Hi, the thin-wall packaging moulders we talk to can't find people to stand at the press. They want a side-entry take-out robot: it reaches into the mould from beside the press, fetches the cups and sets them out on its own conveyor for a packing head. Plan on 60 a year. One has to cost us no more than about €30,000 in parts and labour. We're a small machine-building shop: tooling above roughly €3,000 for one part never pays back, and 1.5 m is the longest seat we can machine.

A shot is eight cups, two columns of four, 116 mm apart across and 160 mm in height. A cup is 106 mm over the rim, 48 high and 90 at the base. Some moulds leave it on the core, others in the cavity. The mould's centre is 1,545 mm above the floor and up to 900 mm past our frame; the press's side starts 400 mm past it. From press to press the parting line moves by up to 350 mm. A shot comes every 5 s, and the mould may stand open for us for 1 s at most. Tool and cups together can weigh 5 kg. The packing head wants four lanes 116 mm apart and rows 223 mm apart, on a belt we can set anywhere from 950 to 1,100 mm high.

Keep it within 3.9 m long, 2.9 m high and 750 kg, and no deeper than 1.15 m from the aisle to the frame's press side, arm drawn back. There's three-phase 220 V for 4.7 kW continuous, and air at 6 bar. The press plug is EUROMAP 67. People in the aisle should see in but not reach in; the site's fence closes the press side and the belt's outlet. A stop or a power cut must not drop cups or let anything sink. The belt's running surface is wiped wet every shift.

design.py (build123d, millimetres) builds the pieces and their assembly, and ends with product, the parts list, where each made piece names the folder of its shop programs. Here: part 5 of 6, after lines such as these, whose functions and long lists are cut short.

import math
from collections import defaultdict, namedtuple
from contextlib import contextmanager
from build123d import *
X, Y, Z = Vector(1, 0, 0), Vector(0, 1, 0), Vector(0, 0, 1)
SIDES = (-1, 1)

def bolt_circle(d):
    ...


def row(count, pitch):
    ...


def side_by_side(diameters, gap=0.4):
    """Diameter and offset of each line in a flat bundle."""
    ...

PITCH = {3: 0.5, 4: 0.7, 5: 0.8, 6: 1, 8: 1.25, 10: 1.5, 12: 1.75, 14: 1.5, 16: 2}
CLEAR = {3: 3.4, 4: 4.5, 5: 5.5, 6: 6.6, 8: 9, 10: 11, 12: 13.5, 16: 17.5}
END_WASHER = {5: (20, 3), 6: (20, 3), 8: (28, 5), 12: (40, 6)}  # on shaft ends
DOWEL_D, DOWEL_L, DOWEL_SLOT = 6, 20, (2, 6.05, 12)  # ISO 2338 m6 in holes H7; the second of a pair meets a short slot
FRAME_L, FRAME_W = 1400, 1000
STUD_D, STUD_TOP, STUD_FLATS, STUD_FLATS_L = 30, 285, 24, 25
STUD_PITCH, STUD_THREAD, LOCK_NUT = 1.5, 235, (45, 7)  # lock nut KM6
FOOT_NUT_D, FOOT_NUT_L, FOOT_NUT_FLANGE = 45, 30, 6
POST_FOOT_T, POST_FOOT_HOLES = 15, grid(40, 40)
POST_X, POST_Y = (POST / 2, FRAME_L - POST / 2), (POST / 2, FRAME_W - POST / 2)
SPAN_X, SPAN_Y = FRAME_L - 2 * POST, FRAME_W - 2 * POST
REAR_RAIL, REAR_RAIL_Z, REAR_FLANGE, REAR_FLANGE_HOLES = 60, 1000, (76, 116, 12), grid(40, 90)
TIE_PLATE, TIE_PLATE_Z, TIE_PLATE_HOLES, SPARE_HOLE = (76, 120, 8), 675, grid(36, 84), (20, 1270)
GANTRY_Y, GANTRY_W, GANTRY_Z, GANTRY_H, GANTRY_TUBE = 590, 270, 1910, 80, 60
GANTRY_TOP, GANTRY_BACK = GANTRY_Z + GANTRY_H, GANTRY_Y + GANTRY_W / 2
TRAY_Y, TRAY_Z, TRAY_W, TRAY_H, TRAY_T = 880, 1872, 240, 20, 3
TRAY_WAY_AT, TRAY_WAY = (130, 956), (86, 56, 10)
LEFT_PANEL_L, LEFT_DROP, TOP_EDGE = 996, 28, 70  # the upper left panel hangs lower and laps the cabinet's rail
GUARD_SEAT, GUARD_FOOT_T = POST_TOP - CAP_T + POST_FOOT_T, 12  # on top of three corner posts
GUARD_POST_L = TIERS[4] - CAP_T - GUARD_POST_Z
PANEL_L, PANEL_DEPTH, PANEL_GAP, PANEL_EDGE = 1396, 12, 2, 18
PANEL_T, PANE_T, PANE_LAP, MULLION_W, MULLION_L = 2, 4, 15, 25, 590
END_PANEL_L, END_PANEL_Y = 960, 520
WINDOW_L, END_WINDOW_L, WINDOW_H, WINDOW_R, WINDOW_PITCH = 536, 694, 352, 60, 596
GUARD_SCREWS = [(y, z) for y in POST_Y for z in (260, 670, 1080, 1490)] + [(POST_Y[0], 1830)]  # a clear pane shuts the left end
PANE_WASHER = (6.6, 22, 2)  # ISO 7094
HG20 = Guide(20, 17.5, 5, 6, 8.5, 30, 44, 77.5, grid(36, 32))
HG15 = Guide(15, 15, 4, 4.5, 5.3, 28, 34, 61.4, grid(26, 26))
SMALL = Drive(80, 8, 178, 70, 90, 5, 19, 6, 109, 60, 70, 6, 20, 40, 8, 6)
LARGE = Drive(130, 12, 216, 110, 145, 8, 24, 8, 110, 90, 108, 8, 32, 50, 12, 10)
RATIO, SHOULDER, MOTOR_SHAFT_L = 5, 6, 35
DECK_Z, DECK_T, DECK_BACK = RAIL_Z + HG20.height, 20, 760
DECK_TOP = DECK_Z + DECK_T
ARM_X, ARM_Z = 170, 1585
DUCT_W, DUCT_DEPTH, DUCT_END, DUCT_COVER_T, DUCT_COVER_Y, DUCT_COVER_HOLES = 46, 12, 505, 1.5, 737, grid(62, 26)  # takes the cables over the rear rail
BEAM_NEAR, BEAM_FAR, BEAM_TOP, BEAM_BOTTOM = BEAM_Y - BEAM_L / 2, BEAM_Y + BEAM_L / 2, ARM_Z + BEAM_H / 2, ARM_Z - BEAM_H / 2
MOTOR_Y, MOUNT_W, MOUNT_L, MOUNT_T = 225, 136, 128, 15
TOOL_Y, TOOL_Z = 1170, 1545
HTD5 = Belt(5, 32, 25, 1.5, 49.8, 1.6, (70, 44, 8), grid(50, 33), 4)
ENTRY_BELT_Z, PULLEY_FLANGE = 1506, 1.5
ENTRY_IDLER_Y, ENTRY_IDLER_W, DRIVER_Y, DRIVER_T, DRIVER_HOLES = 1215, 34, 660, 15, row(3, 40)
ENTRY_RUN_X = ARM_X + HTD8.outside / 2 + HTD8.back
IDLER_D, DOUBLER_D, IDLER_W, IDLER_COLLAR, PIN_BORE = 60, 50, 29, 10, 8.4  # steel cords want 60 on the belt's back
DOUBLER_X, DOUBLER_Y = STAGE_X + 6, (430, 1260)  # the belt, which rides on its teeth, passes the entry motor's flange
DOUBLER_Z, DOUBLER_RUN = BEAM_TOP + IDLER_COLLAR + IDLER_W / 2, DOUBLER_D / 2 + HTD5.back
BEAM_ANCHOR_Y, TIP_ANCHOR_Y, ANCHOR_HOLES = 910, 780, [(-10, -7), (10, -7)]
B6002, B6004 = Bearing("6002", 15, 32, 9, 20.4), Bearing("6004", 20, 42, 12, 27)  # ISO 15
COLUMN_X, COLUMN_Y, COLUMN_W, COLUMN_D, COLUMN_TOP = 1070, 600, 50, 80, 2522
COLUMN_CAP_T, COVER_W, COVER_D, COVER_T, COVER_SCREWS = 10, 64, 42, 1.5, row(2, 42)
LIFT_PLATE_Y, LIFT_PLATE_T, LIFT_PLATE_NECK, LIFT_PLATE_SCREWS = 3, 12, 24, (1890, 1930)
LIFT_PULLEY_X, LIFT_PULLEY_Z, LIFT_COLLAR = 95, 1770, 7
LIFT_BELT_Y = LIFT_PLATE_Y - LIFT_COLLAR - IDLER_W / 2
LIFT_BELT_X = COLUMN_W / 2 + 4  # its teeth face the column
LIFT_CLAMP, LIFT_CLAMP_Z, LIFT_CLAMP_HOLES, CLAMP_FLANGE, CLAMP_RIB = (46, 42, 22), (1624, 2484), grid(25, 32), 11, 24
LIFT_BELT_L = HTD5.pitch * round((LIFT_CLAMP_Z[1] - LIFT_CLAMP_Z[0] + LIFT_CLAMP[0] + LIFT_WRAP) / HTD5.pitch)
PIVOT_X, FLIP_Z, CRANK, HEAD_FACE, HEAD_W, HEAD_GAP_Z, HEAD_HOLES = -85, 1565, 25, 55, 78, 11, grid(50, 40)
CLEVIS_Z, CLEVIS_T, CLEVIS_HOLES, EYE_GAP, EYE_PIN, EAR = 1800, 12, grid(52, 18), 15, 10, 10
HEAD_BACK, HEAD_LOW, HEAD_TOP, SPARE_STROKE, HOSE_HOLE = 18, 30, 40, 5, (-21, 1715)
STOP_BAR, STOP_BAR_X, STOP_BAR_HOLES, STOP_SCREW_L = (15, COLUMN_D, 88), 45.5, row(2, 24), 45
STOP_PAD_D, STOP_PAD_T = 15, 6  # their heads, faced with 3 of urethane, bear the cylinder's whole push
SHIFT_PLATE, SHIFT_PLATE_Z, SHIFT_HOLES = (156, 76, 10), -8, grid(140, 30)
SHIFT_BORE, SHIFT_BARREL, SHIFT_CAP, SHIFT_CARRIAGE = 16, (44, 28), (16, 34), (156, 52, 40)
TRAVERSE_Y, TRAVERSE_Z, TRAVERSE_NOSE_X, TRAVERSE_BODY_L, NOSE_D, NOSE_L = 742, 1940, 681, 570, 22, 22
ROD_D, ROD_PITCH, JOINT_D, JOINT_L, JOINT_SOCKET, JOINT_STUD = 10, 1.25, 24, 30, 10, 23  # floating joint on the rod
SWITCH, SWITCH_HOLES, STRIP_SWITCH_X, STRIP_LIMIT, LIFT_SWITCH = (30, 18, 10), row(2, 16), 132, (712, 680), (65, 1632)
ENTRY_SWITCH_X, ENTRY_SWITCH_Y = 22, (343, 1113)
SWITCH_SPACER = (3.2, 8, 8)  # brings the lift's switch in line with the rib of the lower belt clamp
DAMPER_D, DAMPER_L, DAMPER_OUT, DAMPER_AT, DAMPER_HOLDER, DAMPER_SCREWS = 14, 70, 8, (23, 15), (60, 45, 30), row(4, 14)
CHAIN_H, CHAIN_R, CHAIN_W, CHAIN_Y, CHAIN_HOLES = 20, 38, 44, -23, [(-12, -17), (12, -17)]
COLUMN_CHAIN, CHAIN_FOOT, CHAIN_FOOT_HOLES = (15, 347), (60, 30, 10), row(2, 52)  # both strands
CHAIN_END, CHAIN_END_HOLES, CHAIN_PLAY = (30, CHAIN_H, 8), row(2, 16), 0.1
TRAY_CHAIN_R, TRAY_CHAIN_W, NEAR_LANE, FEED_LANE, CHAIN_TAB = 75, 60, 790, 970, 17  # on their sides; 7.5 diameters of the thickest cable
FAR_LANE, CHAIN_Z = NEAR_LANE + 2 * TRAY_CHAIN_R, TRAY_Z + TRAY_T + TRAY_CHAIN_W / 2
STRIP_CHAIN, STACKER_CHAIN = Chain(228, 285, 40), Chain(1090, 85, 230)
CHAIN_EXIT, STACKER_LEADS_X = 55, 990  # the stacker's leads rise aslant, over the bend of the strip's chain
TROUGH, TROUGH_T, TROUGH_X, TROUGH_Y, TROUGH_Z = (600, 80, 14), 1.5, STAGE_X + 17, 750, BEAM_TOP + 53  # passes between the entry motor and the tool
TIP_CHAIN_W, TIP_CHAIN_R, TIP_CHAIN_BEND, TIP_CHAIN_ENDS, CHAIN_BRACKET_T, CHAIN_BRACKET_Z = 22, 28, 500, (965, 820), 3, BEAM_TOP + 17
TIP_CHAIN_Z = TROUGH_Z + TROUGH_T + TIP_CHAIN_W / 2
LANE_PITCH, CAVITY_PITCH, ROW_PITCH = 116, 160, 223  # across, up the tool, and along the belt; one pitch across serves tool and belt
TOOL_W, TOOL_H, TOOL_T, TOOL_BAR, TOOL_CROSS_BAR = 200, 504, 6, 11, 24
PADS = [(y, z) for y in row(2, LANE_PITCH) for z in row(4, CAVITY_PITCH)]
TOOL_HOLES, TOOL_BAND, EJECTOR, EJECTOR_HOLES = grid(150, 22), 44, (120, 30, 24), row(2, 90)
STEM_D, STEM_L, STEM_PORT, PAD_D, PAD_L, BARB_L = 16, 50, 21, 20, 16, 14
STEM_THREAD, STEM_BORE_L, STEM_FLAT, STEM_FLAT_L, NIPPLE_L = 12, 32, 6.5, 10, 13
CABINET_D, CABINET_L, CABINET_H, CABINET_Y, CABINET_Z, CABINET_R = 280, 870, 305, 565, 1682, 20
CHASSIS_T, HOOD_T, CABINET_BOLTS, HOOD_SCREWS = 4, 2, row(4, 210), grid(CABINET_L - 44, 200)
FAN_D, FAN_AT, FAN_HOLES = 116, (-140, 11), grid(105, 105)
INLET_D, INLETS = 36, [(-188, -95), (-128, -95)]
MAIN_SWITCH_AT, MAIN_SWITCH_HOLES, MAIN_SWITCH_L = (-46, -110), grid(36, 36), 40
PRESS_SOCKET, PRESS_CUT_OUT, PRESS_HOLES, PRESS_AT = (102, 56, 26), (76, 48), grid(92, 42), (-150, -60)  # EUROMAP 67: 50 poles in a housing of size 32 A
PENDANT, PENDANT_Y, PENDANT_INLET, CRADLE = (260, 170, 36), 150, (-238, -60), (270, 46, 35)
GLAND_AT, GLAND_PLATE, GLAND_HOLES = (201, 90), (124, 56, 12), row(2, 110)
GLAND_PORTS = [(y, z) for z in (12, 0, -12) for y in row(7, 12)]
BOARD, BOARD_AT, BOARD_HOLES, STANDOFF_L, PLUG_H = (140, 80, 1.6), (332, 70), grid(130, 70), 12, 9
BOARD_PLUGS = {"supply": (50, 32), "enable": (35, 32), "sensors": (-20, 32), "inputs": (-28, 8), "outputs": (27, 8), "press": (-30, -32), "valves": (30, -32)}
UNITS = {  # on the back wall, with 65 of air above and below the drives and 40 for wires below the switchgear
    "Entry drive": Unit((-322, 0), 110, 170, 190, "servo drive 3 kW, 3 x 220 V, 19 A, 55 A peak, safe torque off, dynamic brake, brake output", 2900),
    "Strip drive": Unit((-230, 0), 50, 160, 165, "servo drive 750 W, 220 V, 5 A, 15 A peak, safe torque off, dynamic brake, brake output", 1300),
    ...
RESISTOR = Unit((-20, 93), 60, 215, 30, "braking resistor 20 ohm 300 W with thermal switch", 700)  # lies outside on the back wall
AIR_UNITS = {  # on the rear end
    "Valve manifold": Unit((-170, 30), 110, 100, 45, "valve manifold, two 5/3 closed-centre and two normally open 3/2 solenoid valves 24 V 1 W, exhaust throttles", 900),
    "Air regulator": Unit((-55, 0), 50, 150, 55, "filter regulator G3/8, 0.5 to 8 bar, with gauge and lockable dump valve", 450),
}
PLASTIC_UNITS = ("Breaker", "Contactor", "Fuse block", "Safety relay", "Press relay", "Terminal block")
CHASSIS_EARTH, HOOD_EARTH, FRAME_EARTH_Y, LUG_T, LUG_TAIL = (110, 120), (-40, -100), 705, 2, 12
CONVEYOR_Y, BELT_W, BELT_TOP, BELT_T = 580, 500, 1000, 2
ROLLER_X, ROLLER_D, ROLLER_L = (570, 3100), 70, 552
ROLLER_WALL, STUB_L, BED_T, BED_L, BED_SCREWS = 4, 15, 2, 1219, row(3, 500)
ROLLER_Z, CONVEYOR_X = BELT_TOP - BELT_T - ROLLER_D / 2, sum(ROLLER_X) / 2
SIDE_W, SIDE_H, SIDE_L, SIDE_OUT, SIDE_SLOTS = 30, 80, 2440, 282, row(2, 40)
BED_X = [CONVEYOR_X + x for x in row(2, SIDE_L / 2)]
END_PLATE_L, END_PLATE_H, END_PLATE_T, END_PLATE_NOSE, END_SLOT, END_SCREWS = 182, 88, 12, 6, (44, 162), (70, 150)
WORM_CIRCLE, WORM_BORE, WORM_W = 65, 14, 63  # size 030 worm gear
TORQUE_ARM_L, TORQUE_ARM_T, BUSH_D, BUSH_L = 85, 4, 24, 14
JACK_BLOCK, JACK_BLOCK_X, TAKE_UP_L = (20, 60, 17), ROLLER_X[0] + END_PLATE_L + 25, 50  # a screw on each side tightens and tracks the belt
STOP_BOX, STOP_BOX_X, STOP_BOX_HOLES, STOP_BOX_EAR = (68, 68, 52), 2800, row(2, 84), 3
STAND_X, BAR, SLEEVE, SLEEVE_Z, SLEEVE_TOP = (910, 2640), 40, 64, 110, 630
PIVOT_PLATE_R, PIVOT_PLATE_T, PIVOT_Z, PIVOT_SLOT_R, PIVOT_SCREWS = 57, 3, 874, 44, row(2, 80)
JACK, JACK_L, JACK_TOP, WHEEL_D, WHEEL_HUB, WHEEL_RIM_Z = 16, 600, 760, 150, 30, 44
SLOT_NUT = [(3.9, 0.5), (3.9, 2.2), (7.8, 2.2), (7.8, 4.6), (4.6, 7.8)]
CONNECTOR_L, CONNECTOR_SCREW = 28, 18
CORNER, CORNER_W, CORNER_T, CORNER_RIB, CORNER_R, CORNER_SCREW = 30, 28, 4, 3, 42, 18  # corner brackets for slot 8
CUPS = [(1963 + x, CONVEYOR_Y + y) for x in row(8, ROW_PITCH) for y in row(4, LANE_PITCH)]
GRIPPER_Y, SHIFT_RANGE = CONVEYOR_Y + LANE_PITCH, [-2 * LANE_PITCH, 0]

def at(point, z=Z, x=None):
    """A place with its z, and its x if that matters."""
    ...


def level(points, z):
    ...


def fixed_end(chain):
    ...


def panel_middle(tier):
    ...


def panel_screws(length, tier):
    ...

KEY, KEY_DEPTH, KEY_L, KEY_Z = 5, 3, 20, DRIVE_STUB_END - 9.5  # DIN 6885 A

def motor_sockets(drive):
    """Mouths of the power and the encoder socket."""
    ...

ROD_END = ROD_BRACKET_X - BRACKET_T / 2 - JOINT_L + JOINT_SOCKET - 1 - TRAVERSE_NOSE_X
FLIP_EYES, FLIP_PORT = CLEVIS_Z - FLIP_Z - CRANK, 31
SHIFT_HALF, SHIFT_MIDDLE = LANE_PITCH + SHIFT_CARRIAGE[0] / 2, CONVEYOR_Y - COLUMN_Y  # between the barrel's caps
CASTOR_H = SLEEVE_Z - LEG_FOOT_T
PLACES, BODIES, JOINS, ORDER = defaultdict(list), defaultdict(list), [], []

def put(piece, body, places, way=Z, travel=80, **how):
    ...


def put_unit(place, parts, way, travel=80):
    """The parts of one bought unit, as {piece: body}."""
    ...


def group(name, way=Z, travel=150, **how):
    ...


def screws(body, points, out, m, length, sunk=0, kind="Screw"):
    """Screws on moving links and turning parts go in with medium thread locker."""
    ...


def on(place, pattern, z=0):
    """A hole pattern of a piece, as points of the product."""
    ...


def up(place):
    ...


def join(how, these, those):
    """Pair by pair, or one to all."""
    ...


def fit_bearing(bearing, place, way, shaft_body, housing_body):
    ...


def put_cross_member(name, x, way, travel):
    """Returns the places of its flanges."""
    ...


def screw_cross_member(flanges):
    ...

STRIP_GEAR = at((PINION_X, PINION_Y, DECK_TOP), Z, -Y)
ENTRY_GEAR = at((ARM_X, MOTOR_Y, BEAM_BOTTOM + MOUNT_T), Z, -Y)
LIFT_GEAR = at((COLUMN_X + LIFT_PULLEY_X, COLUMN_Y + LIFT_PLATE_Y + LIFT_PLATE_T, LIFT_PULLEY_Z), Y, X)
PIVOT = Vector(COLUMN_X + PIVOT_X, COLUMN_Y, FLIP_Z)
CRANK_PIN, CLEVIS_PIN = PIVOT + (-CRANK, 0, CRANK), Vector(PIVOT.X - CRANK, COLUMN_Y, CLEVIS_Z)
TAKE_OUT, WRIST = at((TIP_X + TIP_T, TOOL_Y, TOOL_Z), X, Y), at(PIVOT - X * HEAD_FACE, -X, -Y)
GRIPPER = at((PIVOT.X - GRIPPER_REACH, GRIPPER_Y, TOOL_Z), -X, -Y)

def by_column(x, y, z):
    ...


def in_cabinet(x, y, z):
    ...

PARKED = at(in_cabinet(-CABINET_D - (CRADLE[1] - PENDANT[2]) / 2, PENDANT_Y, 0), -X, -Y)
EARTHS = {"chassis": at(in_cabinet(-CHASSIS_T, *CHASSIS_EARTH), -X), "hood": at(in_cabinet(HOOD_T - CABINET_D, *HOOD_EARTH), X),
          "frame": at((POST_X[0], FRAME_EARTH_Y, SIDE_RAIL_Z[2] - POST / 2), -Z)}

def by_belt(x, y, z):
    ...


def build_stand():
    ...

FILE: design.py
def build_bed():
    bed_z, rollers = BELT_TOP - BELT_T, ("drive roller", "tail roller")
    put("Slider bed", "bed", [at(by_belt(x, 0, bed_z), -Z) for x in BED_X])
    for s, side in zip(SIDES, ("front", "rear")):
        inner = [by_belt(x + u, s * (SIDE_OUT - SIDE_W), ROLLER_Z + SIDE_SLOTS[1]) for x in BED_X for u in BED_SCREWS]
        outer = [by_belt(x - e * u, s * SIDE_OUT, ROLLER_Z + z) for e, x in zip(SIDES, ROLLER_X) for u in END_SCREWS for z in SIDE_SLOTS]
        outer += on(JACK_BLOCKS[s > 0], [(0, y) for y in SIDE_SLOTS]) + (on(PACKER_STOP, [(x, 0) for x in STOP_BOX_HOLES]) if s > 0 else [])
        under = [by_belt(x + u, s * (SIDE_OUT - SIDE_W / 2), ROLLER_Z - SIDE_H / 2) for x in STAND_X for u in PIVOT_SCREWS]
        with group(f"{side} rail", Y * s):
            put("Conveyor rail", "bed", [at(by_belt(CONVEYOR_X, s * (SIDE_OUT - SIDE_W / 2), ROLLER_Z), Z, X * -s)])
            nuts = [at(p, Y * -s) for p in inner] + [at(p, Y * s) for p in outer] + [at(p, -Z) for p in under]
            for e in SIDES:
                put("Slot nut", "bed", [n for n in nuts if (n.position.X > CONVEYOR_X) == (e > 0)], X * e, SIDE_L / 2 + 20)
        screws("bed", [p - Y * s * BED_T for p in inner], Y * -s, 6, 10, kind="Button screw")
    for e, x, body in zip(SIDES, ROLLER_X, rollers):
        with group(body, X * e):
            shell = put("Roller tube", body, [at(by_belt(x, 0, ROLLER_Z), Y)])
            stubs = [put("Drive stub" if e == s == -1 else "Roller stub", body, [at(by_belt(x, s * ROLLER_L / 2, ROLLER_Z), Y * s)], Y * s)[0] for s in SIDES]
        join("press", shell, stubs)
        for s, stub in zip(SIDES, stubs):
            place, driven = at(by_belt(x, s * SIDE_OUT, ROLLER_Z), Y * s, X * e), e == s == -1
            with group(f"end plate {stub.lower()}", Y * s):
                plate = put("Drive plate" if driven else "End plate", "bed", [place])
                inner, outer = fit_bearing(B6002, place, Y * -s, body, "bed")
            join("press", [plate[0], stub], [outer, inner])
            screws("bed", on(place, [(-u, v) for u in END_SCREWS for v in SIDE_SLOTS], END_PLATE_T), Y * s, 6, 20, kind="Bright screw")
    for place in JACK_BLOCKS:
        axis = place * Pos(0, 0, JACK_BLOCK[2] / 2)
        with group(f"jack block {len(PLACES['Jack block']) + 1}", up(place), 40):
            put("Take-up screw", "bed", [at((ROLLER_X[0] + END_PLATE_L + TAKE_UP_L, axis.position.Y, ROLLER_Z), X)])
            put("Take-up nut", "bed", [at(axis.position + X * JACK_BLOCK[0] / 2, X, Z)], -X, TAKE_UP_L)
            put("Jack block", "bed", [place], -X, TAKE_UP_L)
        screws("bed", on(place, [(0, y) for y in SIDE_SLOTS], JACK_BLOCK[2]), up(place), 6, 25, kind="Bright screw")
    put("Stop box", "bed", [PACKER_STOP], Y)
    screws("bed", on(PACKER_STOP, [(x, 0) for x in STOP_BOX_HOLES], STOP_BOX_EAR), Y, 6, 10, kind="Button screw")
    put("Hub spacer", "drive roller", [at(GEARMOTOR.position, Y)], -Y, 100)
    with group("gearmotor", -Y, 100):  # it rides on the stub, and only the bush holds it from turning
        put_unit(GEARMOTOR, {"Gearmotor": "bed", "Gearmotor hub": "drive roller"}, -Y)
        put("Torque arm", "bed", [GEARMOTOR], Y)
        screws("bed", on(GEARMOTOR, bolt_circle(WORM_CIRCLE), -TORQUE_ARM_T), Y, 6, 16)
    screws("bed", on(GEARMOTOR, [(TORQUE_ARM_L, 0)]), -Y, 8, 25)
    put("Key", "drive roller", [at(by_belt(ROLLER_X[0] + WORM_BORE / 2 - KEY_DEPTH, -ROLLER_L / 2 - KEY_Z, ROLLER_Z), -Y)], -Y)
    put("End washer M5", "drive roller", [GEARMOTOR * Pos(0, 0, WORM_W)], -Y)
    screws("drive roller", on(GEARMOTOR, [(0, 0)], WORM_W + END_WASHER[5][1]), -Y, 5, 12)
    put("Conveyor belt", "bed", [at(by_belt(CONVEYOR_X, 0, ROLLER_Z), Y)], in_place="wound")  # laid round the rollers and spliced there


GEARMOTOR = at(by_belt(ROLLER_X[0], -SIDE_OUT - END_PLATE_T - BUSH_L, ROLLER_Z), -Y, X)
JACK_BLOCKS = [at(by_belt(JACK_BLOCK_X, s * SIDE_OUT, ROLLER_Z), Y * s) for s in SIDES]
PACKER_STOP = at(by_belt(STOP_BOX_X, SIDE_OUT, ROLLER_Z + SIDE_SLOTS[0]), Y)


def build_conveyor():
    with group("conveyor", X, 1200):  # rolls in
        build_stand()
        with group("belt bed"):
            build_bed()
        under = ROLLER_Z - SIDE_H / 2 - PIVOT_PLATE_T
        screws("bed", [by_belt(x + u, s * (SIDE_OUT - SIDE_W / 2), under) for x in STAND_X for u in PIVOT_SCREWS for s in SIDES], -Z, 6, 10, kind="Button screw")
    screw_cross_member(put_cross_member("right", POST_X[1], X, 350))  # comes out before the conveyor rolls away
    join("rests", put("Cup", "bed", level(CUPS, BELT_TOP)), ["Conveyor belt-1"])


def fit_panel(piece, length, tier, place, window=None, windows=()):
    out, corners = -up(place), panel_screws(length, tier)
    put("Panel spacer", "frame", [at(p, -out) for p in on(place, corners, PANEL_T)], out, 30)
    if window:
        with group(f"{piece.lower()} {tier}", out, 60):
            sheet = put(piece, "frame", [place])
            if len(windows) > 1:  # stitch welded
                join("weld", sheet, put("Mullion", "frame", [place * Pos(0, 0, PANEL_T)], -out))
            join("glue", sheet, put(window, "frame", [place * Pos(x, 0, PANEL_T) for x in windows], -out))
    else:
        put(piece, "frame", [place], out, 60)
    screws("frame", on(place, corners), out, 6, 20, kind="Button screw")


def build_guards():
    flanges = [at((FRAME_L / 2 + s * SPAN_X / 2, POST_Y[1], REAR_RAIL_Z), X * -s) for s in SIDES]
    with group("rear barrier", Y):
        rail = put("Rear rail", "frame", [(FRAME_L / 2, POST_Y[1], REAR_RAIL_Z)])
        for flange in flanges:
            join("weld", rail, put("Rear flange", "frame", [flange], -up(flange)))
    for flange in flanges:
        screws("frame", on(flange, REAR_FLANGE_HOLES, REAR_FLANGE[2]), up(flange), 6, 20)
    for s in SIDES:
        tie = at((POST_X[1], FRAME_W / 2 + s * SPAN_Y / 2, TIE_PLATE_Z), Y * -s)
        put("Tie plate", "frame", [tie], X, 120)
        screws("frame", on(tie, TIE_PLATE_HOLES, TIE_PLATE[2]), up(tie), 6, 16, kind="Button screw")
    guard = at((-PANE_T, 0, 0), X)
    put("Guard pane", "frame", [guard], path=[(-10, 0, 0), (0, -FRAME_W, 0)])
    put("Pane washer", "frame", [at(p, -X) for p in on(guard, GUARD_SCREWS)], -X, 20)
    screws("frame", on(guard, GUARD_SCREWS, -PANE_WASHER[2]), -X, 6, 12, kind="Button screw")
    for tier in range(3):
        place = at((FRAME_L / 2, -PANEL_DEPTH, panel_middle(tier)), Y)
        fit_panel("Side panel" if tier else "Bottom panel", PANEL_L, tier, place, *(("Side window", row(2, WINDOW_PITCH)) if tier else ()))
    fit_panel("End panel", END_PANEL_L, 2, at((FRAME_L + PANEL_DEPTH, END_PANEL_Y, panel_middle(2)), -X), "End window", [0])
    for name, x, y, turn in (("front left", POST_X[0], POST_Y[0], X), ("front right", POST_X[1], POST_Y[0], Y), ("rear left", POST_X[0], POST_Y[1], -Y)):
        foot = at((x, y, GUARD_SEAT), Z, turn)
        corner, = on(foot, POST_FOOT_HOLES[:1], GUARD_FOOT_T)
        with group(f"{name} guard post"):
            upright = put("Guard post", "frame", [corner])
            join("weld", upright, put("Guard foot", "frame", [foot], -Z))
            join("weld", upright, put("Guard cap", "frame", [corner + Z * GUARD_POST_L]))
        screws("frame", on(foot, POST_FOOT_HOLES[1:], GUARD_FOOT_T), Z, 10, 25)
    fit_panel("Top panel", PANEL_L, 3, at((FRAME_L / 2, -PANEL_DEPTH, panel_middle(3)), Y), "Side window", row(2, WINDOW_PITCH))
    fit_panel("Left panel", LEFT_PANEL_L, 3, at((-PANEL_DEPTH, FRAME_W / 2, panel_middle(3) - LEFT_DROP), X), "End window", [0])


# ---------------------------------------------------------------- cables and hoses

POWER, SIGNAL, AIR, EARTH = "black rubber", "dark grey plastic", "#8a8f98 plastic", "#6aa02c plastic"


def route(d, finish, *corners, radius=CHAIN_R):
    """A cable through corners (body, point) or (body, point, radius), each rounded as far as there is room."""
    bodies, points = [corner[0] for corner in corners], [Vector(corner[1]) for corner in corners]
    legs = [b - a for a, b in zip(points, points[1:])]
    through = [(bodies[0], points[0], legs[0])]
    for k, (a, b) in enumerate(zip(legs, legs[1:]), 1):
        room = min(a.length * (0.98 if k == 1 else 0.498), b.length * (0.98 if k == len(legs) - 1 else 0.498))
        cut = min((*corners[k], radius)[2] * math.tan(math.radians(a.get_angle(b)) / 2), room)
        through += [(bodies[k], points[k] - a.normalized() * cut, a), (bodies[k], points[k] + b.normalized() * cut, b)]
    through.append((bodies[-1], points[-1], legs[-1]))
    return {"d": d, "finish": finish, "through": [[body, tuple(p), tuple(way.normalized())] for body, p, way in through]}


def along(body, *points):
    return [(body, p) for p in points]


def terminal(name, y=0, z=0, out=32):
    """A terminal on a unit's front or in a plug of the board, and a point in front of it."""
    if name in UNITS:
        (u, v), depth = UNITS[name].at, CHASSIS_T + UNITS[name].depth
    else:
        u, v, depth = BOARD_AT[0] - BOARD_PLUGS[name][0], BOARD_AT[1] + BOARD_PLUGS[name][1], STANDOFF_L + BOARD[2] + PLUG_H
    return [in_cabinet(-depth, u + y, v + z), in_cabinet(-UNITS["Entry drive"].depth - out, u + y, v + z)]


def cabinet_wires():
    half, front, wires = CABINET_L / 2, -UNITS["Entry drive"].depth - 50, []
    links = [(9, POWER, ("Terminal block", -20, -10), ("Breaker", 0, 28)), (9, POWER, ("Breaker", 0, -28), ("Mains filter", 0, -35)),
             (9, POWER, ("Mains filter", -5, 35), ("Contactor", 0, 28)), (9, POWER, ("Contactor", -10, -28), ("Entry drive", -30, -60)),
             (9, POWER, ("Contactor", 4, -28), ("Fuse block", 8, -28)), (7, POWER, ("Mains filter", 10, 20), ("Fuse block", -8, -15)),
             (6, POWER, ("Fuse block", -15, 28), ("Strip drive", -10, -60)), (6, POWER, ("Fuse block", -5, 28), ("Lift drive", -10, -60)),
             (5, POWER, ("Fuse block", 5, 28), ("Inverter", 10, -45)), (5, POWER, ("Fuse block", 15, 28), ("Power supply", -10, -45)),
             (4, SIGNAL, ("Safety relay", -8, 35), ("Lift drive", 12, -42)), (4, SIGNAL, ("Lift drive", 0, -42), ("Strip drive", 8, -42)),
             (4, SIGNAL, ("Strip drive", -8, -42), ("Entry drive", 30, -42)), (4, SIGNAL, ("Safety relay", -8, 20), ("Controller", 10, -20)),
             (4, SIGNAL, ("Power supply", 10, 45), ("Controller", -10, 45)), (4, SIGNAL, ("Power supply", 10, 30), ("supply", 0, 0)),
             (4, SIGNAL, ("Power supply", -10, 30), ("Safety relay", 8, 35)), (4, SIGNAL, ("Power supply", 0, 20), ("Press relay", 0, 35)),
             (5, SIGNAL, ("Press relay", 0, 20), ("Safety relay", 8, 20)), (4, SIGNAL, ("Safety relay", -8, 5), ("Contactor", 10, 5)),
             (4, SIGNAL, ("Safety relay", 8, 5), ("enable", 0, 0)), (5, SIGNAL, ("Controller", 10, 60), ("inputs", 0, 0)), (5, SIGNAL, ("Controller", 10, 45), ("outputs", 0, 0)),
             (4, SIGNAL, ("Controller", -10, 10), ("Inverter", 15, 10)), (4, SIGNAL, ("Controller", -10, -10), ("Lift drive", 10, -10)),
             (4, SIGNAL, ("Lift drive", 0, -25), ("Strip drive", 0, -25)), (4, SIGNAL, ("Strip drive", 0, -10), ("Entry drive", 30, -10))]
    for k, (d, finish, a, b) in enumerate(links):
        out = 32 + 5 * (k % 4)
        wires.append(route(d, finish, *along("frame", *terminal(*a, out), *terminal(*b, out)[::-1])))
    mains, fence = (in_cabinet(x, 30 - half, z) for x, z in INLETS)
    line, load = (in_cabinet(MAIN_SWITCH_AT[0] + x, CHASSIS_T + MAIN_SWITCH_L - half, MAIN_SWITCH_AT[1] - 8) for x in row(2, 20))
    wires.append(route(9, POWER, *along("frame", mains, mains + Y * 70, line + Y * 56, line)))
    wires.append(route(9, POWER, *along("frame", load, load + Y * 200, (front, CABINET_Y, load.Z), *terminal("Terminal block", 0, -10, 50)[::-1])))
    wires.append(route(5, SIGNAL, *along("frame", fence, fence + Y * 300, (front, CABINET_Y + 40, fence.Z), *terminal("Press relay", -8, -35, 50)[::-1])))
    press, pendant = in_cabinet(PRESS_AT[0], half - 16, PRESS_AT[1]), in_cabinet(PENDANT_INLET[0], half - 30, PENDANT_INLET[1])
    for start, end in ((press + (-10, 0, -8), ("Press relay", -8, -8)), (press + (-20, 0, -8), ("Safety relay", 8, -8)),
                       (pendant + (5, 0, -5), ("Press relay", -12, -20)), (pendant + (-5, 0, -5), ("Safety relay", 0, -20)), (pendant + Z * 5, ("Controller", 10, -55))):
        last = terminal(*end)[0]
        wires.append(route(5, SIGNAL, *along("frame", start, (start.X, last.Y, start.Z), last)))
    start = press + (-20, 0, 12)
    wires.append(route(8, SIGNAL, *along("frame", start, start - Y * 45, *terminal("press", out=-20)[::-1])))
    x, z = AIR_UNITS["Valve manifold"].at
    wires.append(route(6, SIGNAL, *along("frame", *terminal("valves", out=-20), in_cabinet(x, half - 40, z), in_cabinet(x, half, z))))
    for z, finish in ((40, "red plastic"), (45, "black plastic")):
        fan = in_cabinet(FAN_AT[0] - 60, 16 - half, FAN_AT[1] + z)
        wires.append(route(2, finish, *along("frame", fan, fan - X * 50, *terminal("Power supply", -10, z + 5, 60)[::-1])))
    sleeve, plug = on(PARKED, [(-PENDANT[0] / 2 - 20, 0)], PENDANT[2] / 2)[0], pendant + Y * 18
    wires.append(route(7, POWER, *along("frame", sleeve, (sleeve.X, plug.Y + 70, sleeve.Z), plug + Y * 70, plug)))
    resistor = in_cabinet(RESISTOR.depth / 2, RESISTOR.at[0] + RESISTOR.height / 2, RESISTOR.at[1] - 15)
    wires.append(route(5, POWER, *from_cabinet(("Entry drive", -40, -40), 14, 32), *along("frame", (32, resistor.Y + 45, resistor.Z), resistor)))
    chassis, hood, frame = (on(place, [(LUG_TAIL, 0)], LUG_T)[0] for place in EARTHS.values())
    wires.append(route(4, EARTH, *along("frame", *terminal("Terminal block", 25, 10, -110), chassis - X * 74, chassis)))
    wires.append(route(4, EARTH, *along("frame", *terminal("Terminal block", 25, -10, 0), hood + X * 60, hood)))
    wires.append(route(4, EARTH, *from_cabinet(("Terminal block", 12, 10), 7, frame.X), *along("frame", frame - Z * 56, frame)))
    return wires


def gland(port, x):
    y, z = GLAND_PORTS[port]
    return in_cabinet(x, GLAND_AT[0] + y, GLAND_AT[1] + z)


def from_cabinet(source, port, x):
    """From a terminal out through the gland plate."""
    return along("frame", *terminal(*source, 62), gland(port, -252), gland(port, x))


def from_valves(port, x):
    """From the top of the manifold, behind the rear post."""
    unit = AIR_UNITS["Valve manifold"]
    start = in_cabinet(unit.at[0] + (45, 31, 17, -17, -31, -45)[port], CABINET_L / 2 + 14, unit.at[1] + unit.height / 2)
    z = start.Z + 28 + 7 * port
    return along("frame", start, (start.X, start.Y, z), (x, start.Y, z))


def through_chain(lead, chain, offset, feed=FAR_LANE):
    """Up through the tray, along a lane to the chain's fixed end, and round its bend."""
    (x, _, low), z, turn = Vector(lead[-1][1]), CHAIN_Z + offset, chain.x + chain.near + TRAY_CHAIN_R
    across = [(fixed_end(chain) - 90, feed, z), (fixed_end(chain) - 20, FAR_LANE, z)] if feed != FAR_LANE else []
    return lead + along("frame", (x, feed, low), (x, feed, z), *across) + [("frame", (turn, y, z), TRAY_CHAIN_R) for y in (FAR_LANE, NEAR_LANE)]


def motor_socket(gear, drive, k):
    return (gear * Pos(0, 0, drive.gear_l) * Pos(*motor_sockets(drive)[k])).position


def strip_cables():
    """Out of the chain, through the carriage's duct, and on between the hangers."""
    duct, lines = DECK_Z + DUCT_DEPTH / 2, side_by_side((3, 7, 6, 10, 6, 5, 6))
    sources = [("sensors", 0, 0), ("Strip drive", 0, 55), ("Strip drive", 0, 35), ("Entry drive", 0, 65), ("Entry drive", 0, 45), ("sensors", -8, 0)]

    def line(k, finish, y, z, *onward):
        d, offset = lines[k]
        x, riser = ARM_X + offset, TRAY_WAY_AT[0] - 8 - offset
        lead = from_cabinet(sources[k], k + 1, riser - 30) + along("frame", (riser, FAR_LANE - 80, gland(k + 1, 0).Z)) if finish != AIR else from_valves(0, riser)
        return route(d, finish, *through_chain(lead, STRIP_CHAIN, offset), *along("strip", (x, NEAR_LANE, CHAIN_Z + offset), (x, NEAR_LANE, duct), (x, y, duct), (x, y, z)), *onward)

    home, limit = (Vector(ARM_X + ENTRY_SWITCH_X, y, BEAM_BOTTOM - SWITCH[2] / 2) for y in ENTRY_SWITCH_Y)
    cables = [line(0, SIGNAL, 530, 1740, *along("strip", (ARM_X + lines[0][1], home.Y, 1740), (98, home.Y, 1720), (98, home.Y, home.Z), home - X * SWITCH[1] / 2)),
              route(3, SIGNAL, *along("strip", home + Y * SWITCH[0] / 2, limit - Y * SWITCH[0] / 2))]
    for k, finish in enumerate((POWER, SIGNAL)):
        strip, entry = motor_socket(STRIP_GEAR, SMALL, k), motor_socket(ENTRY_GEAR, LARGE, k)
        cables += [line(1 + k, finish, strip.Y + 22, strip.Z, ("strip", strip)), line(3 + k, finish, 530, entry.Z, ("strip", entry))]
    for k, finish in enumerate((SIGNAL, AIR)):
        z, back, turn, end = TIP_CHAIN_Z + 3.5 * SIDES[k], TIP_CHAIN_ENDS[0] + 110, TIP_CHAIN_BEND - TIP_CHAIN_R, TIP_CHAIN_ENDS[1]
        (left, right), high, ejector = [TROUGH_X + s * TIP_CHAIN_R for s in SIDES], z + 11, (TAKE_OUT * Pos(-EJECTOR[0] / 2, 4 * SIDES[k], TOOL_T + 14)).position
        cables.append(line(5 + k, finish, GANTRY_Y, high, *along("strip", (left - 2 * CHAIN_R, back, high), (left, back, high), (left, back - 80, z)),
                           *along("stage", (left, turn, z), (right, turn, z)),
                           *along("tip", (right, end + 25, z), (right, end + 55, high), (ejector.X, end + 105 + 8 * k, high), (ejector.X, end + 190 + 6 * k, ejector.Z), ejector)))
    return cables


def shift_loop(k):
    """Past the flip axis, along the shift plate and round the tool's far edge into the ejector block; the bend rolls as the tool shifts."""
    z, near, far, x = TOOL_Z + 36 + 7 * k, COLUMN_Y - 105, GRIPPER_Y + 165, WRIST.position.X - SHIFT_PLATE[2] - 12
    port = (GRIPPER * Pos(-EJECTOR[0] / 2, 7 * k - 3, TOOL_T + 16)).position
    return [("gripper", (PIVOT.X, near, z)), ("gripper", (x, near, z), 25), ("gripper", (x, far, z)), *along("side shift", (port.X, far, z), port + Y * 30, port)]


def stacker_cables():
    """Out of the chain and along the carriage's edge, then down to the lift's drive or over the column."""
    edge, lines = DECK_TOP - 8, side_by_side((4, 4, 6, 5, 6, 8, 3))
    sources = {3: ("Controller", -10, 60), 4: ("Lift drive", 0, 40), 5: ("Lift drive", 0, 60), 6: ("sensors", 8, 0)}

    def line(k, finish, bends, *onward):
        d, offset = lines[k]
        x, foot, riser = STACKER_LEADS_X + offset, STACKER_CHAIN.x - CHAIN_EXIT + offset, TRAY_WAY_AT[0] + 8 - offset
        lead = from_cabinet(sources[k], k + 7, riser - 30) + along("frame", (riser, FAR_LANE - 80, gland(k + 7, 0).Z)) if finish != AIR else from_valves(3 - k, riser)
        return route(d, finish, *through_chain(lead, STACKER_CHAIN, offset, FEED_LANE),
                     *along("stacker", (foot, NEAR_LANE, CHAIN_Z + offset), (x, NEAR_LANE, edge), *[(x, y, z) for y, z in bends]), *onward)

    cables = []
    for k, finish in enumerate((POWER, SIGNAL)):
        socket = motor_socket(LIFT_GEAR, SMALL, k)
        cables.append(line(5 - k, finish, [(645, edge), (645, 1885), (socket.Y, socket.Z)], ("stacker", socket)))
    switch = by_column(LIFT_SWITCH[0] + SWITCH[1] / 2, LIFT_PLATE_Y - SWITCH_SPACER[2] - SWITCH[2] / 2, LIFT_SWITCH[1])
    cables.append(line(6, SIGNAL, [(648, edge), (648, 1885), (700, 1700)], ("stacker", (switch.X + 26, 650, switch.Z)), ("stacker", switch + X * 26, 12), ("stacker", switch)))
    top, rear = COLUMN_TOP + COLUMN_CAP_T + COLUMN_CHAIN[0] + CHAIN_R, CHAIN_Y + 2 * CHAIN_R
    for k, finish in enumerate((AIR, AIR, AIR, SIGNAL)):
        u = row(4, 6)[k]
        if k < 2:
            port, z = CLEVIS_PIN + (FLIP_PORT, 0, (-35, -138)[k]), HOSE_HOLE[1] - 2.5 * SIDES[k]
            end = [("column", by_column(u, CHAIN_Y, z), 14), ("column", by_column(-45, HOSE_HOLE[0], z), 14), ("column", by_column(-45, 0, port.Z)), ("flip barrel", port)]
        else:
            low = FLIP_Z - 49 + 7 * k
            end = along("column", by_column(u, CHAIN_Y, low), by_column(u - 10, -105, low)) + shift_loop(k - 2)
        cables.append(line(k, finish, [(COLUMN_Y + rear, DECK_TOP + 26 - 6 * k)], ("stacker", by_column(u, rear, DECK_TOP + 30 - 6 * k)),
                           *along("column", by_column(u, rear, top), by_column(u, CHAIN_Y, top)), *end))
    reeds = CLEVIS_PIN + (0, -21, -85)
    cables.append(route(4, SIGNAL, *along("flip barrel", reeds, reeds - Y * 70), ("column", PIVOT + (50, -105, 60)), *shift_loop(2)))
    return cables


def frame_cables():
    def sensor(d, pin, port, x, y, z, *onward):
        return route(d, SIGNAL, *from_cabinet(("sensors", pin, 0), port, x), *along("frame", (x, y, gland(port, x).Z), (x, y, z), *onward))

    home = Vector(STRIP_SWITCH_X - SWITCH[0] / 2, GANTRY_BACK - GANTRY_TUBE - SWITCH[2] / 2, GANTRY_Z + GANTRY_H / 2)
    limit = Vector(STRIP_LIMIT[0] - SWITCH[0] / 2, STRIP_LIMIT[1], GANTRY_Z - 3)
    box, stop = (GEARMOTOR * Pos(5, -120, 100)).position, (PACKER_STOP * Pos(-STOP_BOX[0] / 2, -20, 12)).position
    barrier = POST_Y[1] - REAR_RAIL / 2 - 4
    supply = [in_cabinet(unit.at[0] - s * unit.width / 2, CABINET_L / 2 + 14, 0) for s, unit in zip(SIDES, AIR_UNITS.values())]
    cables = [sensor(3, -16, 0, 88, home.Y, home.Z, home), sensor(3, -12, 8, 94, limit.Y, limit.Z, limit), route(10, AIR, *along("frame", *supply)),
              route(7, POWER, *from_cabinet(("Inverter", 0, 40), 20, 45), *along("frame", (95, 905, 1480), (86, 905, 720), (86, 90, 720), (140, 46, 720), (box.X - 90, 46, 720)), *along("bed", (box.X - 90, box.Y, box.Z), box)),
              route(6, SIGNAL, *from_cabinet(("Safety relay", -8, -35), 19, 55), *along("frame", (105, 905, 1480), (105, 910, REAR_RAIL_Z), (200, barrier, REAR_RAIL_Z), (700, barrier, REAR_RAIL_Z)),
                    *along("bed", (1100, stop.Y - 8, stop.Z), stop - (80, 8, 0), stop))]
    for k, x in enumerate((TRAVERSE_NOSE_X - TRAVERSE_BODY_L + 11, TRAVERSE_NOSE_X - 11)):
        port, reed, lead = Vector(x, TRAVERSE_Y, TRAVERSE_Z - 24), Vector(x - 30 * SIDES[k], TRAVERSE_Y, TRAVERSE_Z - 13.5), from_valves(4 + k, 180 + 8 * k)
        way = [(188, TRAVERSE_Y, TRAY_Z - 14), (290, TRAVERSE_Y, TRAY_Z + 14), (x, TRAVERSE_Y, TRAY_Z + 14)] if k else [(x, TRAVERSE_Y, TRAY_Z - 20)]
        cables.append(route(6, AIR, *lead, *along("frame", (180 + 8 * k, TRAY_Y, TRAY_Z - 20), *way, port)))
        cables.append(sensor(4, 4 * SIDES[k], 17 + k, 100 + 6 * k, 722 - 6 * k, GANTRY_Z - 8, (reed.X, reed.Y - 10, GANTRY_Z - 8), reed))
    return cables

def tool_hoses(body, place):
    """They pass under the cups' rims; those of the outer pads lie on the truss's middle bar."""
    hoses, low, middle, high = [], TOOL_T + 3, TOOL_T + 15, TOOL_T + STEM_PORT
    for x, y in PADS:
        s, t = math.copysign(1, x), math.copysign(1, y)
        edge = t * EJECTOR[1] / 2
        way = [(s * 14, edge, middle), (s * 14, y, middle)] if abs(y) < CAVITY_PITCH else [(s * 2.5, edge, low), (s * 2.5, y - t * 30, low), (s * 10, y, middle)]
        hoses.append(route(4, AIR, *along(body, *[(place * Pos(*p)).position for p in (*way, (x - s * (STEM_FLAT + BARB_L), y, high))])))
    return hoses


def shift_hoses():
    cap = SHIFT_MIDDLE - SHIFT_HALF
    ways = [[(-EJECTOR[0] / 2, TOOL_T + z), (cap - x, TOOL_T + z), (cap - x, 0)] for x, z in ((4, 10), (12, 17))]
    return [route(4, AIR, *along("side shift", *[(GRIPPER * Pos(x, -10, z)).position for x, z in way])) for way in ways]


def belt_cords():
    run, edge = DOUBLER_RUN - HTD5.back / 2, DOUBLER_Z
    near, far = (Vector(DOUBLER_X, y, edge) for y in DOUBLER_Y)
    strand, r = LIFT_BELT_X + HTD5.back / 2, (HTD5.outside + HTD5.back) / 2
    lift = [route(1, "steel", ("column", by_column(strand, LIFT_BELT_Y, z)), ("stacker", by_column(strand, LIFT_BELT_Y, LIFT_PULLEY_Z + s * r), (IDLER_D + HTD5.back) / 2),
                  ("lift wheel", by_column(LIFT_PULLEY_X, LIFT_BELT_Y, LIFT_PULLEY_Z + s * r))) for s, z in zip(SIDES, LIFT_CLAMP_Z)]
    return [route(1, "steel", ("stage", (ENTRY_RUN_X - 1, DRIVER_Y, ENTRY_BELT_Z)), ("entry wheel", (ENTRY_RUN_X - 1, MOTOR_Y, ENTRY_BELT_Z))),
            route(1, "steel", ("strip", (DOUBLER_X - run, BEAM_ANCHOR_Y, edge)), ("stage", far + (-run, run, 0)), ("stage", far + (run, run, 0)), ("tip", (DOUBLER_X + run, TIP_ANCHOR_Y, edge)), radius=run),
            route(1, "steel", ("tip", (DOUBLER_X + run, TIP_ANCHOR_Y, edge)), ("near doubler", near + X * run)),
            *lift]


# ---------------------------------------------------------------- parts list

STEEL, SHEET, TURNING, PLATE, PROFILE, BENDING = "mild steel S235", "steel DC01", "steel C45", "aluminium 6061-T6", "aluminium 6063-T6", "aluminium 5052-H32"
DARK, YELLOW, SILVER, ZINC = "#3d3e40 paint", "#f0d22c paint", "aluminium", "zinc steel"
MADE = [
    (STEEL, DARK, "Runner, Cross member, Runner cap, Foot nut, Post foot, Post cap, Front left post, Front right post, Rear left post, Rear right post, Side rail, Cabinet rail, "
                  "Front rail, End rail, Rear rail, Rear flange, Cross flange, Guard post, Guard foot, Guard cap, Tie plate, Gantry front tube, Gantry rear tube, Gantry tie, Rail pad, Rack pad, Cable tray"),
    (STEEL, YELLOW, "Mullion"),
    (STEEL, ZINC, "Foot disc, Foot stud"),
    ("stainless steel 304", "stainless steel", "Roller tube, Roller stub, Drive stub"),
    (TURNING, "blackened steel", "Pinion, Idler pin, Lift pin, Fork axle, Flip shaft"),
    (SHEET, DARK, "Bottom panel, Chassis, Hood, Cradle"),
    (SHEET, YELLOW, "Side panel, End panel, Top panel, Left panel, Column cover"),
    ("PC", "#4a2a60 clear plastic", "Side window, End window"),
    ("PC", "clear", "Guard pane"),
    (PLATE, SILVER, "Post plate, Strip plate, Hanger, Hanger web, Strip bracket, Rod bracket, Stop block, Damper holder, Stop lug, Mount back, Mount floor, Mount cheek, Beam end, Tension fork, "
                    "Entry idler, Doubling idler, Lift idler, Stage driver, Beam anchor, Tip anchor, Stage end, Tip stop, Tip plate, Tool frame, Pad stem, Stacker plate, Apron, Saddle, Gusset, "
                    "Lift plate, Column cap, Cover block, Lift clamp, Clamp base, Front cheek, Rear cheek, Flip head, Clevis, Cylinder foot, End plate, Drive plate, Leg foot, "
                    "Saddle brace, Tension base, Stop bar, Jack block, Hanger rib, Mount rib, Shift plate"),
    (PLATE, "#bd80c0 paint", "Ring"),
    (PROFILE, SILVER, "Beam, Stage, Column, Conveyor rail, Long bar, Top bar, Fixed bar, Lifting bar, Inner leg, Outer leg"),
    (BENDING, SILVER, "Chain guide, Chain driver, Chain bracket, Tip chain bracket, Chain trough, Duct cover, Pivot plate"),
    ("stainless steel 304", "stainless steel", "Slider bed"),
    ("FR4", "green plastic", "Interface board"),
]


def female(points, into, d, depth, pitch=None):
    return [{"male": False, "d": d, "pitch": pitch or PITCH[d], "from": tuple(Vector(p)), "to": tuple(Vector(p) + into * depth)} for p in points]


def male(z0, z1, d, pitch=None):
    return [{"male": True, "d": d, "pitch": pitch or PITCH[d], "from": (0, 0, z0), "to": (0, 0, z1)}]


def bought(name, material, finish, grams=None, threads=None):
    return {"bought": name, "material": material, "finish": finish, **({"grams": grams} if grams else {}), **({"threads": threads} if threads else {})}


def parts_list():
    pieces = {name: {"folder": name.lower().replace(" ", "_"), "material": material, "finish": finish} for material, finish, names in MADE for name in names.split(", ")}
    pieces["Foot stud"]["threads"] = male(STUD_TOP - STUD_THREAD, STUD_TOP, STUD_D, STUD_PITCH)
    pieces["Damper holder"]["threads"] = female([(DAMPER_HOLDER[0] / 2, *DAMPER_AT)], -X, DAMPER_D, DAMPER_HOLDER[0])
    pieces["Foot nut"]["threads"] = female([(0, 0, FOOT_NUT_L)], -Z, STUD_D, FOOT_NUT_L + FOOT_NUT_FLANGE, STUD_PITCH)
    for name in PLACES:
        kind, _, size = name.rpartition(" ")
        if standard := {"Screw": "ISO4762", "Button screw": "ISO7380", "Bright screw": "ISO7380", "Set screw": "ISO4026"}.get(kind):
            pieces[name] = {"bought": f"{standard} {size}", "finish": ZINC if kind == "Bright screw" else "blackened steel"}
    for bearing in (B6002, B6004):
        for ring in ("inner", "outer"):
            pieces[f"Bearing {bearing.name} {ring} ring"] = {"bought": f"BEARING {bearing.name}"}
    small, large = "750 W 220 V 2.4 N m with 24 V holding brake 3.2 N m", "3 kW 220 V 9.8 N m with 24 V holding brake 10 N m"
    for axis, drive, name, grams in (("Strip", SMALL, small, 3600), ("Lift", SMALL, small, 3600), ("Entry", LARGE, large, 11700)):
        for part, share, material, finish in (("stator", 0.75, "aluminium", "#2f3032 paint"), ("rotor", 0.25, "steel", "steel")):
            pieces[f"{axis} {part}"] = bought(f"AC servo motor {name}, 3000 rpm rated and 5000 at most, 23-bit absolute encoder", material, finish, share * grams)
    for drive, frame, grams in ((SMALL, "80", (1440, 720, 240)), (LARGE, "115, output shaft 32 in taper roller bearings for 6.5 kN radial", (4450, 2100, 450))):
        name, size = f"planetary reducer {RATIO}:1, frame {frame}", f"Reducer {drive.square}"
        ends = female(level(bolt_circle(drive.circle), drive.gear_l), -Z, drive.screw, 12) + female(level(bolt_circle(drive.out_circle), 0), Z, drive.out_screw, 18)
        pieces[f"{size} housing"] = bought(name, "steel", SILVER if drive is SMALL else DARK, grams[0], ends)
        pieces[f"{size} output"] = bought(name, "steel", "steel", grams[1], female([(0, 0, -drive.out_l)], Z, drive.end_screw, 22))
        pieces[f"{size} input"] = bought(name, "steel", "steel", grams[2])
    for guide, rails, grams in ((HG20, ("Gantry rail", "Entry rail", "Lift rail"), 300), (HG15, ("Tip rail",), 180)):
        name = f"recirculating ball linear guide HGH{guide.width}CA, hardened and ground, with wipers"
        pieces.update({rail: bought(name, "steel", "steel") for rail in rails})
        pieces[f"Block {guide.width}"] = bought(name, "steel", "steel", grams, female(level(guide.holes, guide.height), -Z, guide.screw, guide.screw + 1))
    for name, unit in {**UNITS, **AIR_UNITS, "Braking resistor": RESISTOR}.items():
        pieces[name] = bought(unit.bought, "PA6 V0" if name in PLASTIC_UNITS else "aluminium", "grey plastic", unit.grams)
    traverse, flip = "air cylinder ISO 6432, 25 x 500, cushioned, with reed switches", "air cylinder 40 x 60 with eyes, cushioned, with reed switches"
    shift = f"rodless air cylinder {SHIFT_BORE} x {2 * LANE_PITCH} with ball guide and long carriage, cushioned, with reed switches"
    gearmotor, castor = "worm gear motor 180 W 220 V, size 030, 15:1, hollow shaft 14", "swivel castor 75 with brake, stem M12"
    lift_belt, main_switch = f"toothed belt HTD 5M-25, steel cords, one open length of {LIFT_BELT_L}", "main switch, three poles 400 V 25 A, with knob for a padlock"
    pieces.update({
        "Rack": bought("gear rack module 2, 20 x 20 x 750, hardened", "steel", "steel"),
        "Entry pulley": bought("toothed pulley HTD 40-8M-30, bore 32 with keyway", "steel", "blackened steel"),
        "Lift pulley": bought("toothed pulley HTD 32-5M-25, bore 20 with keyway", "aluminium", SILVER),
        "Entry belt": bought("toothed belt HTD 8M-30, steel cords", "TPU", "black rubber", 450),
        "Doubling belt": bought("toothed belt HTD 5M-25, steel cords", "TPU", "black rubber", 220),
        "Lift belt": bought(lift_belt, "TPU", "black rubber", 95),
        "Lift belt loop": bought(lift_belt, "TPU", "black rubber", 25),
        "Clamp plate 8M": bought("belt clamp plate HTD 8M-30", "aluminium", SILVER),
        "Clamp plate 5M": bought("belt clamp plate HTD 5M-25", "aluminium", SILVER),
        "Conveyor belt": bought("conveyor belt 500 wide, coated fabric", "TPU", "#4c7a44 plastic"),
        "Column chain": bought("energy chain 44 x 20, R38", "PA6", "#3a3a3c plastic"),
        "Strip chain": bought("energy chain 60 x 20, R75", "PA6", "#3a3a3c plastic"),
        "Stacker chain": bought("energy chain 60 x 20, R75", "PA6", "#3a3a3c plastic"),
        "Tip chain": bought("energy chain 22 x 20, R28", "PA6", "#3a3a3c plastic"),
        "Chain end": bought("end link for an energy chain, with inserts M4", "PA6", "#3a3a3c plastic", None, female([(x, 0, 0) for x in CHAIN_END_HOLES], Z, 4, CHAIN_END[2])),
        "Chain foot": bought("end link for an energy chain 44 wide, with inserts M4", "PA6", "#3a3a3c plastic", None, female([(x, 0, 0) for x in CHAIN_FOOT_HOLES], Z, 4, CHAIN_FOOT[2])),
        "Traverse barrel": bought(traverse, "stainless steel", "stainless steel", 480, male(0, NOSE_L, NOSE_D, 1.5) + male(-TRAVERSE_BODY_L, -TRAVERSE_BODY_L - NOSE_L, NOSE_D, 1.5)),
        "Traverse rod": bought(traverse, "steel", "chrome", 380, male(ROD_END - 22, ROD_END, ROD_D, ROD_PITCH)),
        "Floating joint": bought("floating joint M10x1.25", "steel", ZINC, None, male(0, -JOINT_STUD, ROD_D, ROD_PITCH) + female([(0, 0, JOINT_L)], -Z, ROD_D, JOINT_SOCKET, ROD_PITCH)),
        "Flip barrel": bought(flip, "aluminium", SILVER, 480),
        "Flip rod": bought(flip, "steel", "chrome", 280),
        "Shift barrel": bought(shift, "aluminium", SILVER, 1000, female(level(TOOL_HOLES, 0), -Z, 6, 11)),
        "Shift carriage": bought(shift, "aluminium", SILVER, 450, female(level(SHIFT_HOLES, -SHIFT_CARRIAGE[2]), Z, 5, 11)),
        "Cylinder nut": bought("cylinder nut M22x1.5", "steel", ZINC, None, female([(0, 0, 0)], Z, NOSE_D, 8, 1.5)),
        "Shock absorber": bought("hydraulic shock absorber M14x1.5 with stop collar, 12 stroke, 30 J", "steel", "blackened steel", 70, male(-1, -DAMPER_L, DAMPER_D)),
        "Damper nut": bought("lock nut M14x1.5", "steel", ZINC, None, female([(0, 0, 0)], Z, DAMPER_D, 5)),
        "Stop screw": bought(f"stop screw M8 x {STOP_SCREW_L} with urethane pad {STOP_PAD_D}", "steel", "blackened steel", None, male(0, STOP_PAD_T - STOP_SCREW_L, 8)),
        "Stop nut": {"bought": "ISO4035 M8"},
        "Take-up screw": {"bought": f"ISO4017 M6x{TAKE_UP_L}", "finish": ZINC},
        "Take-up nut": {"bought": "ISO4032 M6"},
        "Dowel": {"bought": f"ISO2338 {DOWEL_D}x{DOWEL_L}"},
        "Lock nut": bought("slotted lock nut KM6, M30x1.5", "steel", ZINC, None, female([(0, 0, 0)], Z, STUD_D, LOCK_NUT[1], STUD_PITCH)),
        "Trough post": bought("spacer sleeve 6.4 x 16 x 53", "aluminium", SILVER),
        "Edge guard": bought("edge guard strip for 3 mm sheet", "rubber", "black rubber"),
        "Earth lug": bought("ring terminal 4.3 with serrated washer", "brass", "chrome"),
        "Earth nut": {"bought": "ISO4032 M4"},
        "Rod nut": {"bought": f"ISO4035 M{ROD_D}x{ROD_PITCH}"},
        "Jack nut": {"bought": f"ISO4035 M{JACK}"},
        "Jack screw": {"bought": f"ROD M{JACK}x{JACK_L}", "finish": ZINC},
        "Heavy washer": bought("heavy washer DIN 7349, 8.4 x 21 x 4", "steel", ZINC),
        "Pane washer": bought("large washer ISO 7094, 6.6 x 22 x 2", "steel", ZINC),
        "Standoff": {"bought": f"STANDOFF M3x{STANDOFF_L}"},
        "Thrust washer": bought("thrust washer 16.2 x 32 x 3", "bronze", "bronze"),
        **{f"End washer M{m}": bought(f"shaft end washer {CLEAR[m]} x {d} x {t}", "steel", ZINC) for m, (d, t) in END_WASHER.items()},
        "Bearing spacer 15": bought("spacer sleeve 15.1 x 19 x 11", "steel", "steel"),
        "Bearing spacer 20": bought("spacer sleeve 20.1 x 25 x 10", "steel", "steel"),
        "Shim": bought("shim ring DIN 988, 20 x 26 x 1", "steel", "steel"),
        "Panel spacer": bought("spacer sleeve 6.4 x 16 x 10", "steel", ZINC),
        "Leg spacer": bought("spacer sleeve 8.4 x 12 x 13", "steel", ZINC),
        "Shoulder screw": bought("shoulder screw ISO 7379, 10 x 25, hardened", "steel", "blackened steel", None, male(-EAR - EYE_GAP, -EAR - EYE_GAP - 13, 8)),
        "Key": bought("parallel key DIN 6885 A, 5 x 5 x 20", "steel", "steel"),
        "Buffer": bought("urethane buffer 20 x 15 on a steel stud M6", "steel", "black rubber", 12, male(0, -10, 6)),
        "Home switch": bought("inductive proximity switch, flat, side sensing, 8 mm on all metals, 24 V PNP", "PBT-GF30", "black plastic", 20),
        "Strip switch": bought("inductive proximity switch, flat, top sensing, 8 mm on all metals, 24 V PNP", "PBT-GF30", "black plastic", 20),
        "Switch spacer": bought("spacer sleeve 3.2 x 8 x 8", "aluminium", SILVER),
        "Suction pad": bought("silicone bellows suction pad 20 on a nipple M6", "aluminium", "#6e3a64 plastic", 7, male(0, -NIPPLE_L, 6)),
        "Hose fitting": bought("push-in fitting M5 for hose 4", "brass", "chrome", 4, male(0, -4, 5)),
        "Ejector": bought("vacuum ejector with eight ports, non-return valve, blow-off and vacuum switch 24 V", "aluminium", "grey plastic", 260),
        "Ejector block": bought("valve block 24 V on a serial line: four normally open vacuum ejectors with two ports, non-return valve, blow-off and vacuum switch each, and a 5/3 closed-centre valve", "aluminium", "grey plastic", 340),
        "Fan": bought("fan 120 x 25, 24 V 4 W, with finger guard and clip nuts M4", "PBT-GF30", "black plastic", 180, female(level(FAN_HOLES, 0), Z, 4, 12)),
        "Mains socket": bought("panel socket M36, 3 poles and earth, 400 V 25 A", "PBT-GF30 V0", "black plastic", 70, male(0, -20, INLET_D, 1.5)),
        "Fence socket": bought("panel socket M36, 8 poles, 24 V 2 A", "PBT-GF30 V0", "black plastic", 70, male(0, -20, INLET_D, 1.5)),
        "Pendant socket": bought("panel socket M36, 20 poles, 24 V 2 A", "PBT-GF30 V0", "black plastic", 70, male(0, -20, INLET_D, 1.5)),
        "Press socket": bought("heavy-duty socket for the EUROMAP 67 lead, 50 poles and earth, 24 V 2 A", "aluminium", "grey paint", 260),
        "Main switch": bought(main_switch, "PA6 V0", "grey plastic", 130, female(level(MAIN_SWITCH_HOLES, 0), -Z, 4, 10)),
        "Switch knob": bought(main_switch, "PA6 V0", "red plastic", 20),
        "Socket nut": bought("lock nut M36x1.5", "brass", "chrome", None, female([(0, 0, 0)], Z, INLET_D, 5, 1.5)),
        "Gland plate": bought("cable entry plate with 21 grommets and strain relief", "PA6", "black plastic"),
        "Pendant": bought("hand-held touch pendant 7 inch, 24 V 8 W, with two-channel emergency stop and enabling switch", "ABS", "dark grey plastic", 1100),
        "Stop box": bought("emergency stop button in a box, 24 V, four break contacts", "PC", "red plastic", 220),
        "Torque arm": bought("torque arm with rubber bush for a worm gear of size 030", "steel", ZINC),
        "Hub spacer": bought("spacer sleeve 15.1 x 19 x 17", "steel", "steel"),
        "Gearmotor": bought(gearmotor, "aluminium", DARK, 4800, female(level(bolt_circle(WORM_CIRCLE), 0), Z, 6, 13)),
        "Gearmotor hub": bought(gearmotor, "steel", "steel", 350),
        "Slot nut": bought("T-slot nut M6, slot 8", "steel", ZINC, None, female([(0, 0, -SLOT_NUT[0][1])], -Z, 6, 7.3)),
        "Connector": bought("inside corner connector M6, slot 8", "steel", ZINC, None, female([(CONNECTOR_SCREW, 0, -0.5)], -Z, 6, 7.3) + female([(-0.5, 0, CONNECTOR_SCREW)], -X, 6, 7.3)),
        "Corner bracket": bought(f"die-cast corner bracket {CORNER} x {CORNER} x {CORNER_W}, slot 8", "aluminium", SILVER),
        "Castor fork": bought(castor, "steel", ZINC, 320, male(CASTOR_H, SLEEVE_Z - 0.5, 12)),
        "Castor wheel": bought(castor, "PA6", "#3a3a3c plastic", 130),
        "Hand wheel": bought("spoked hand wheel 150, hub threaded M16", "aluminium", "chrome", None, female([(0, 0, 0)], Z, JACK, WHEEL_HUB)),
        "Cup": {**bought("thin-wall cup, as the press moulds it", "PP", "white plastic"), "prop": True},
    })
    return pieces


def hinge(name, carrier, point, axis, body=None, **more):
    return {"name": name, "type": "hinge", "on": carrier, "moves": body or name, "at": tuple(point), "axis": tuple(axis), **more}


def slide(name, carrier, body, point, axis, travel, **more):
    return {"name": name, "type": "slide", "on": carrier, "moves": body, "at": tuple(point), "axis": tuple(axis), "range": travel, **more}


def couple(follows, drive, ratio, *between, **how):
    return {"follows": follows, "drive": drive, **({"ratio": ratio} if ratio else {}), **({"between": list(between)} if between else {}), **how}


def roller_angle(travel):
    return round(math.degrees(2 * travel / (ROLLER_D + BELT_T)))
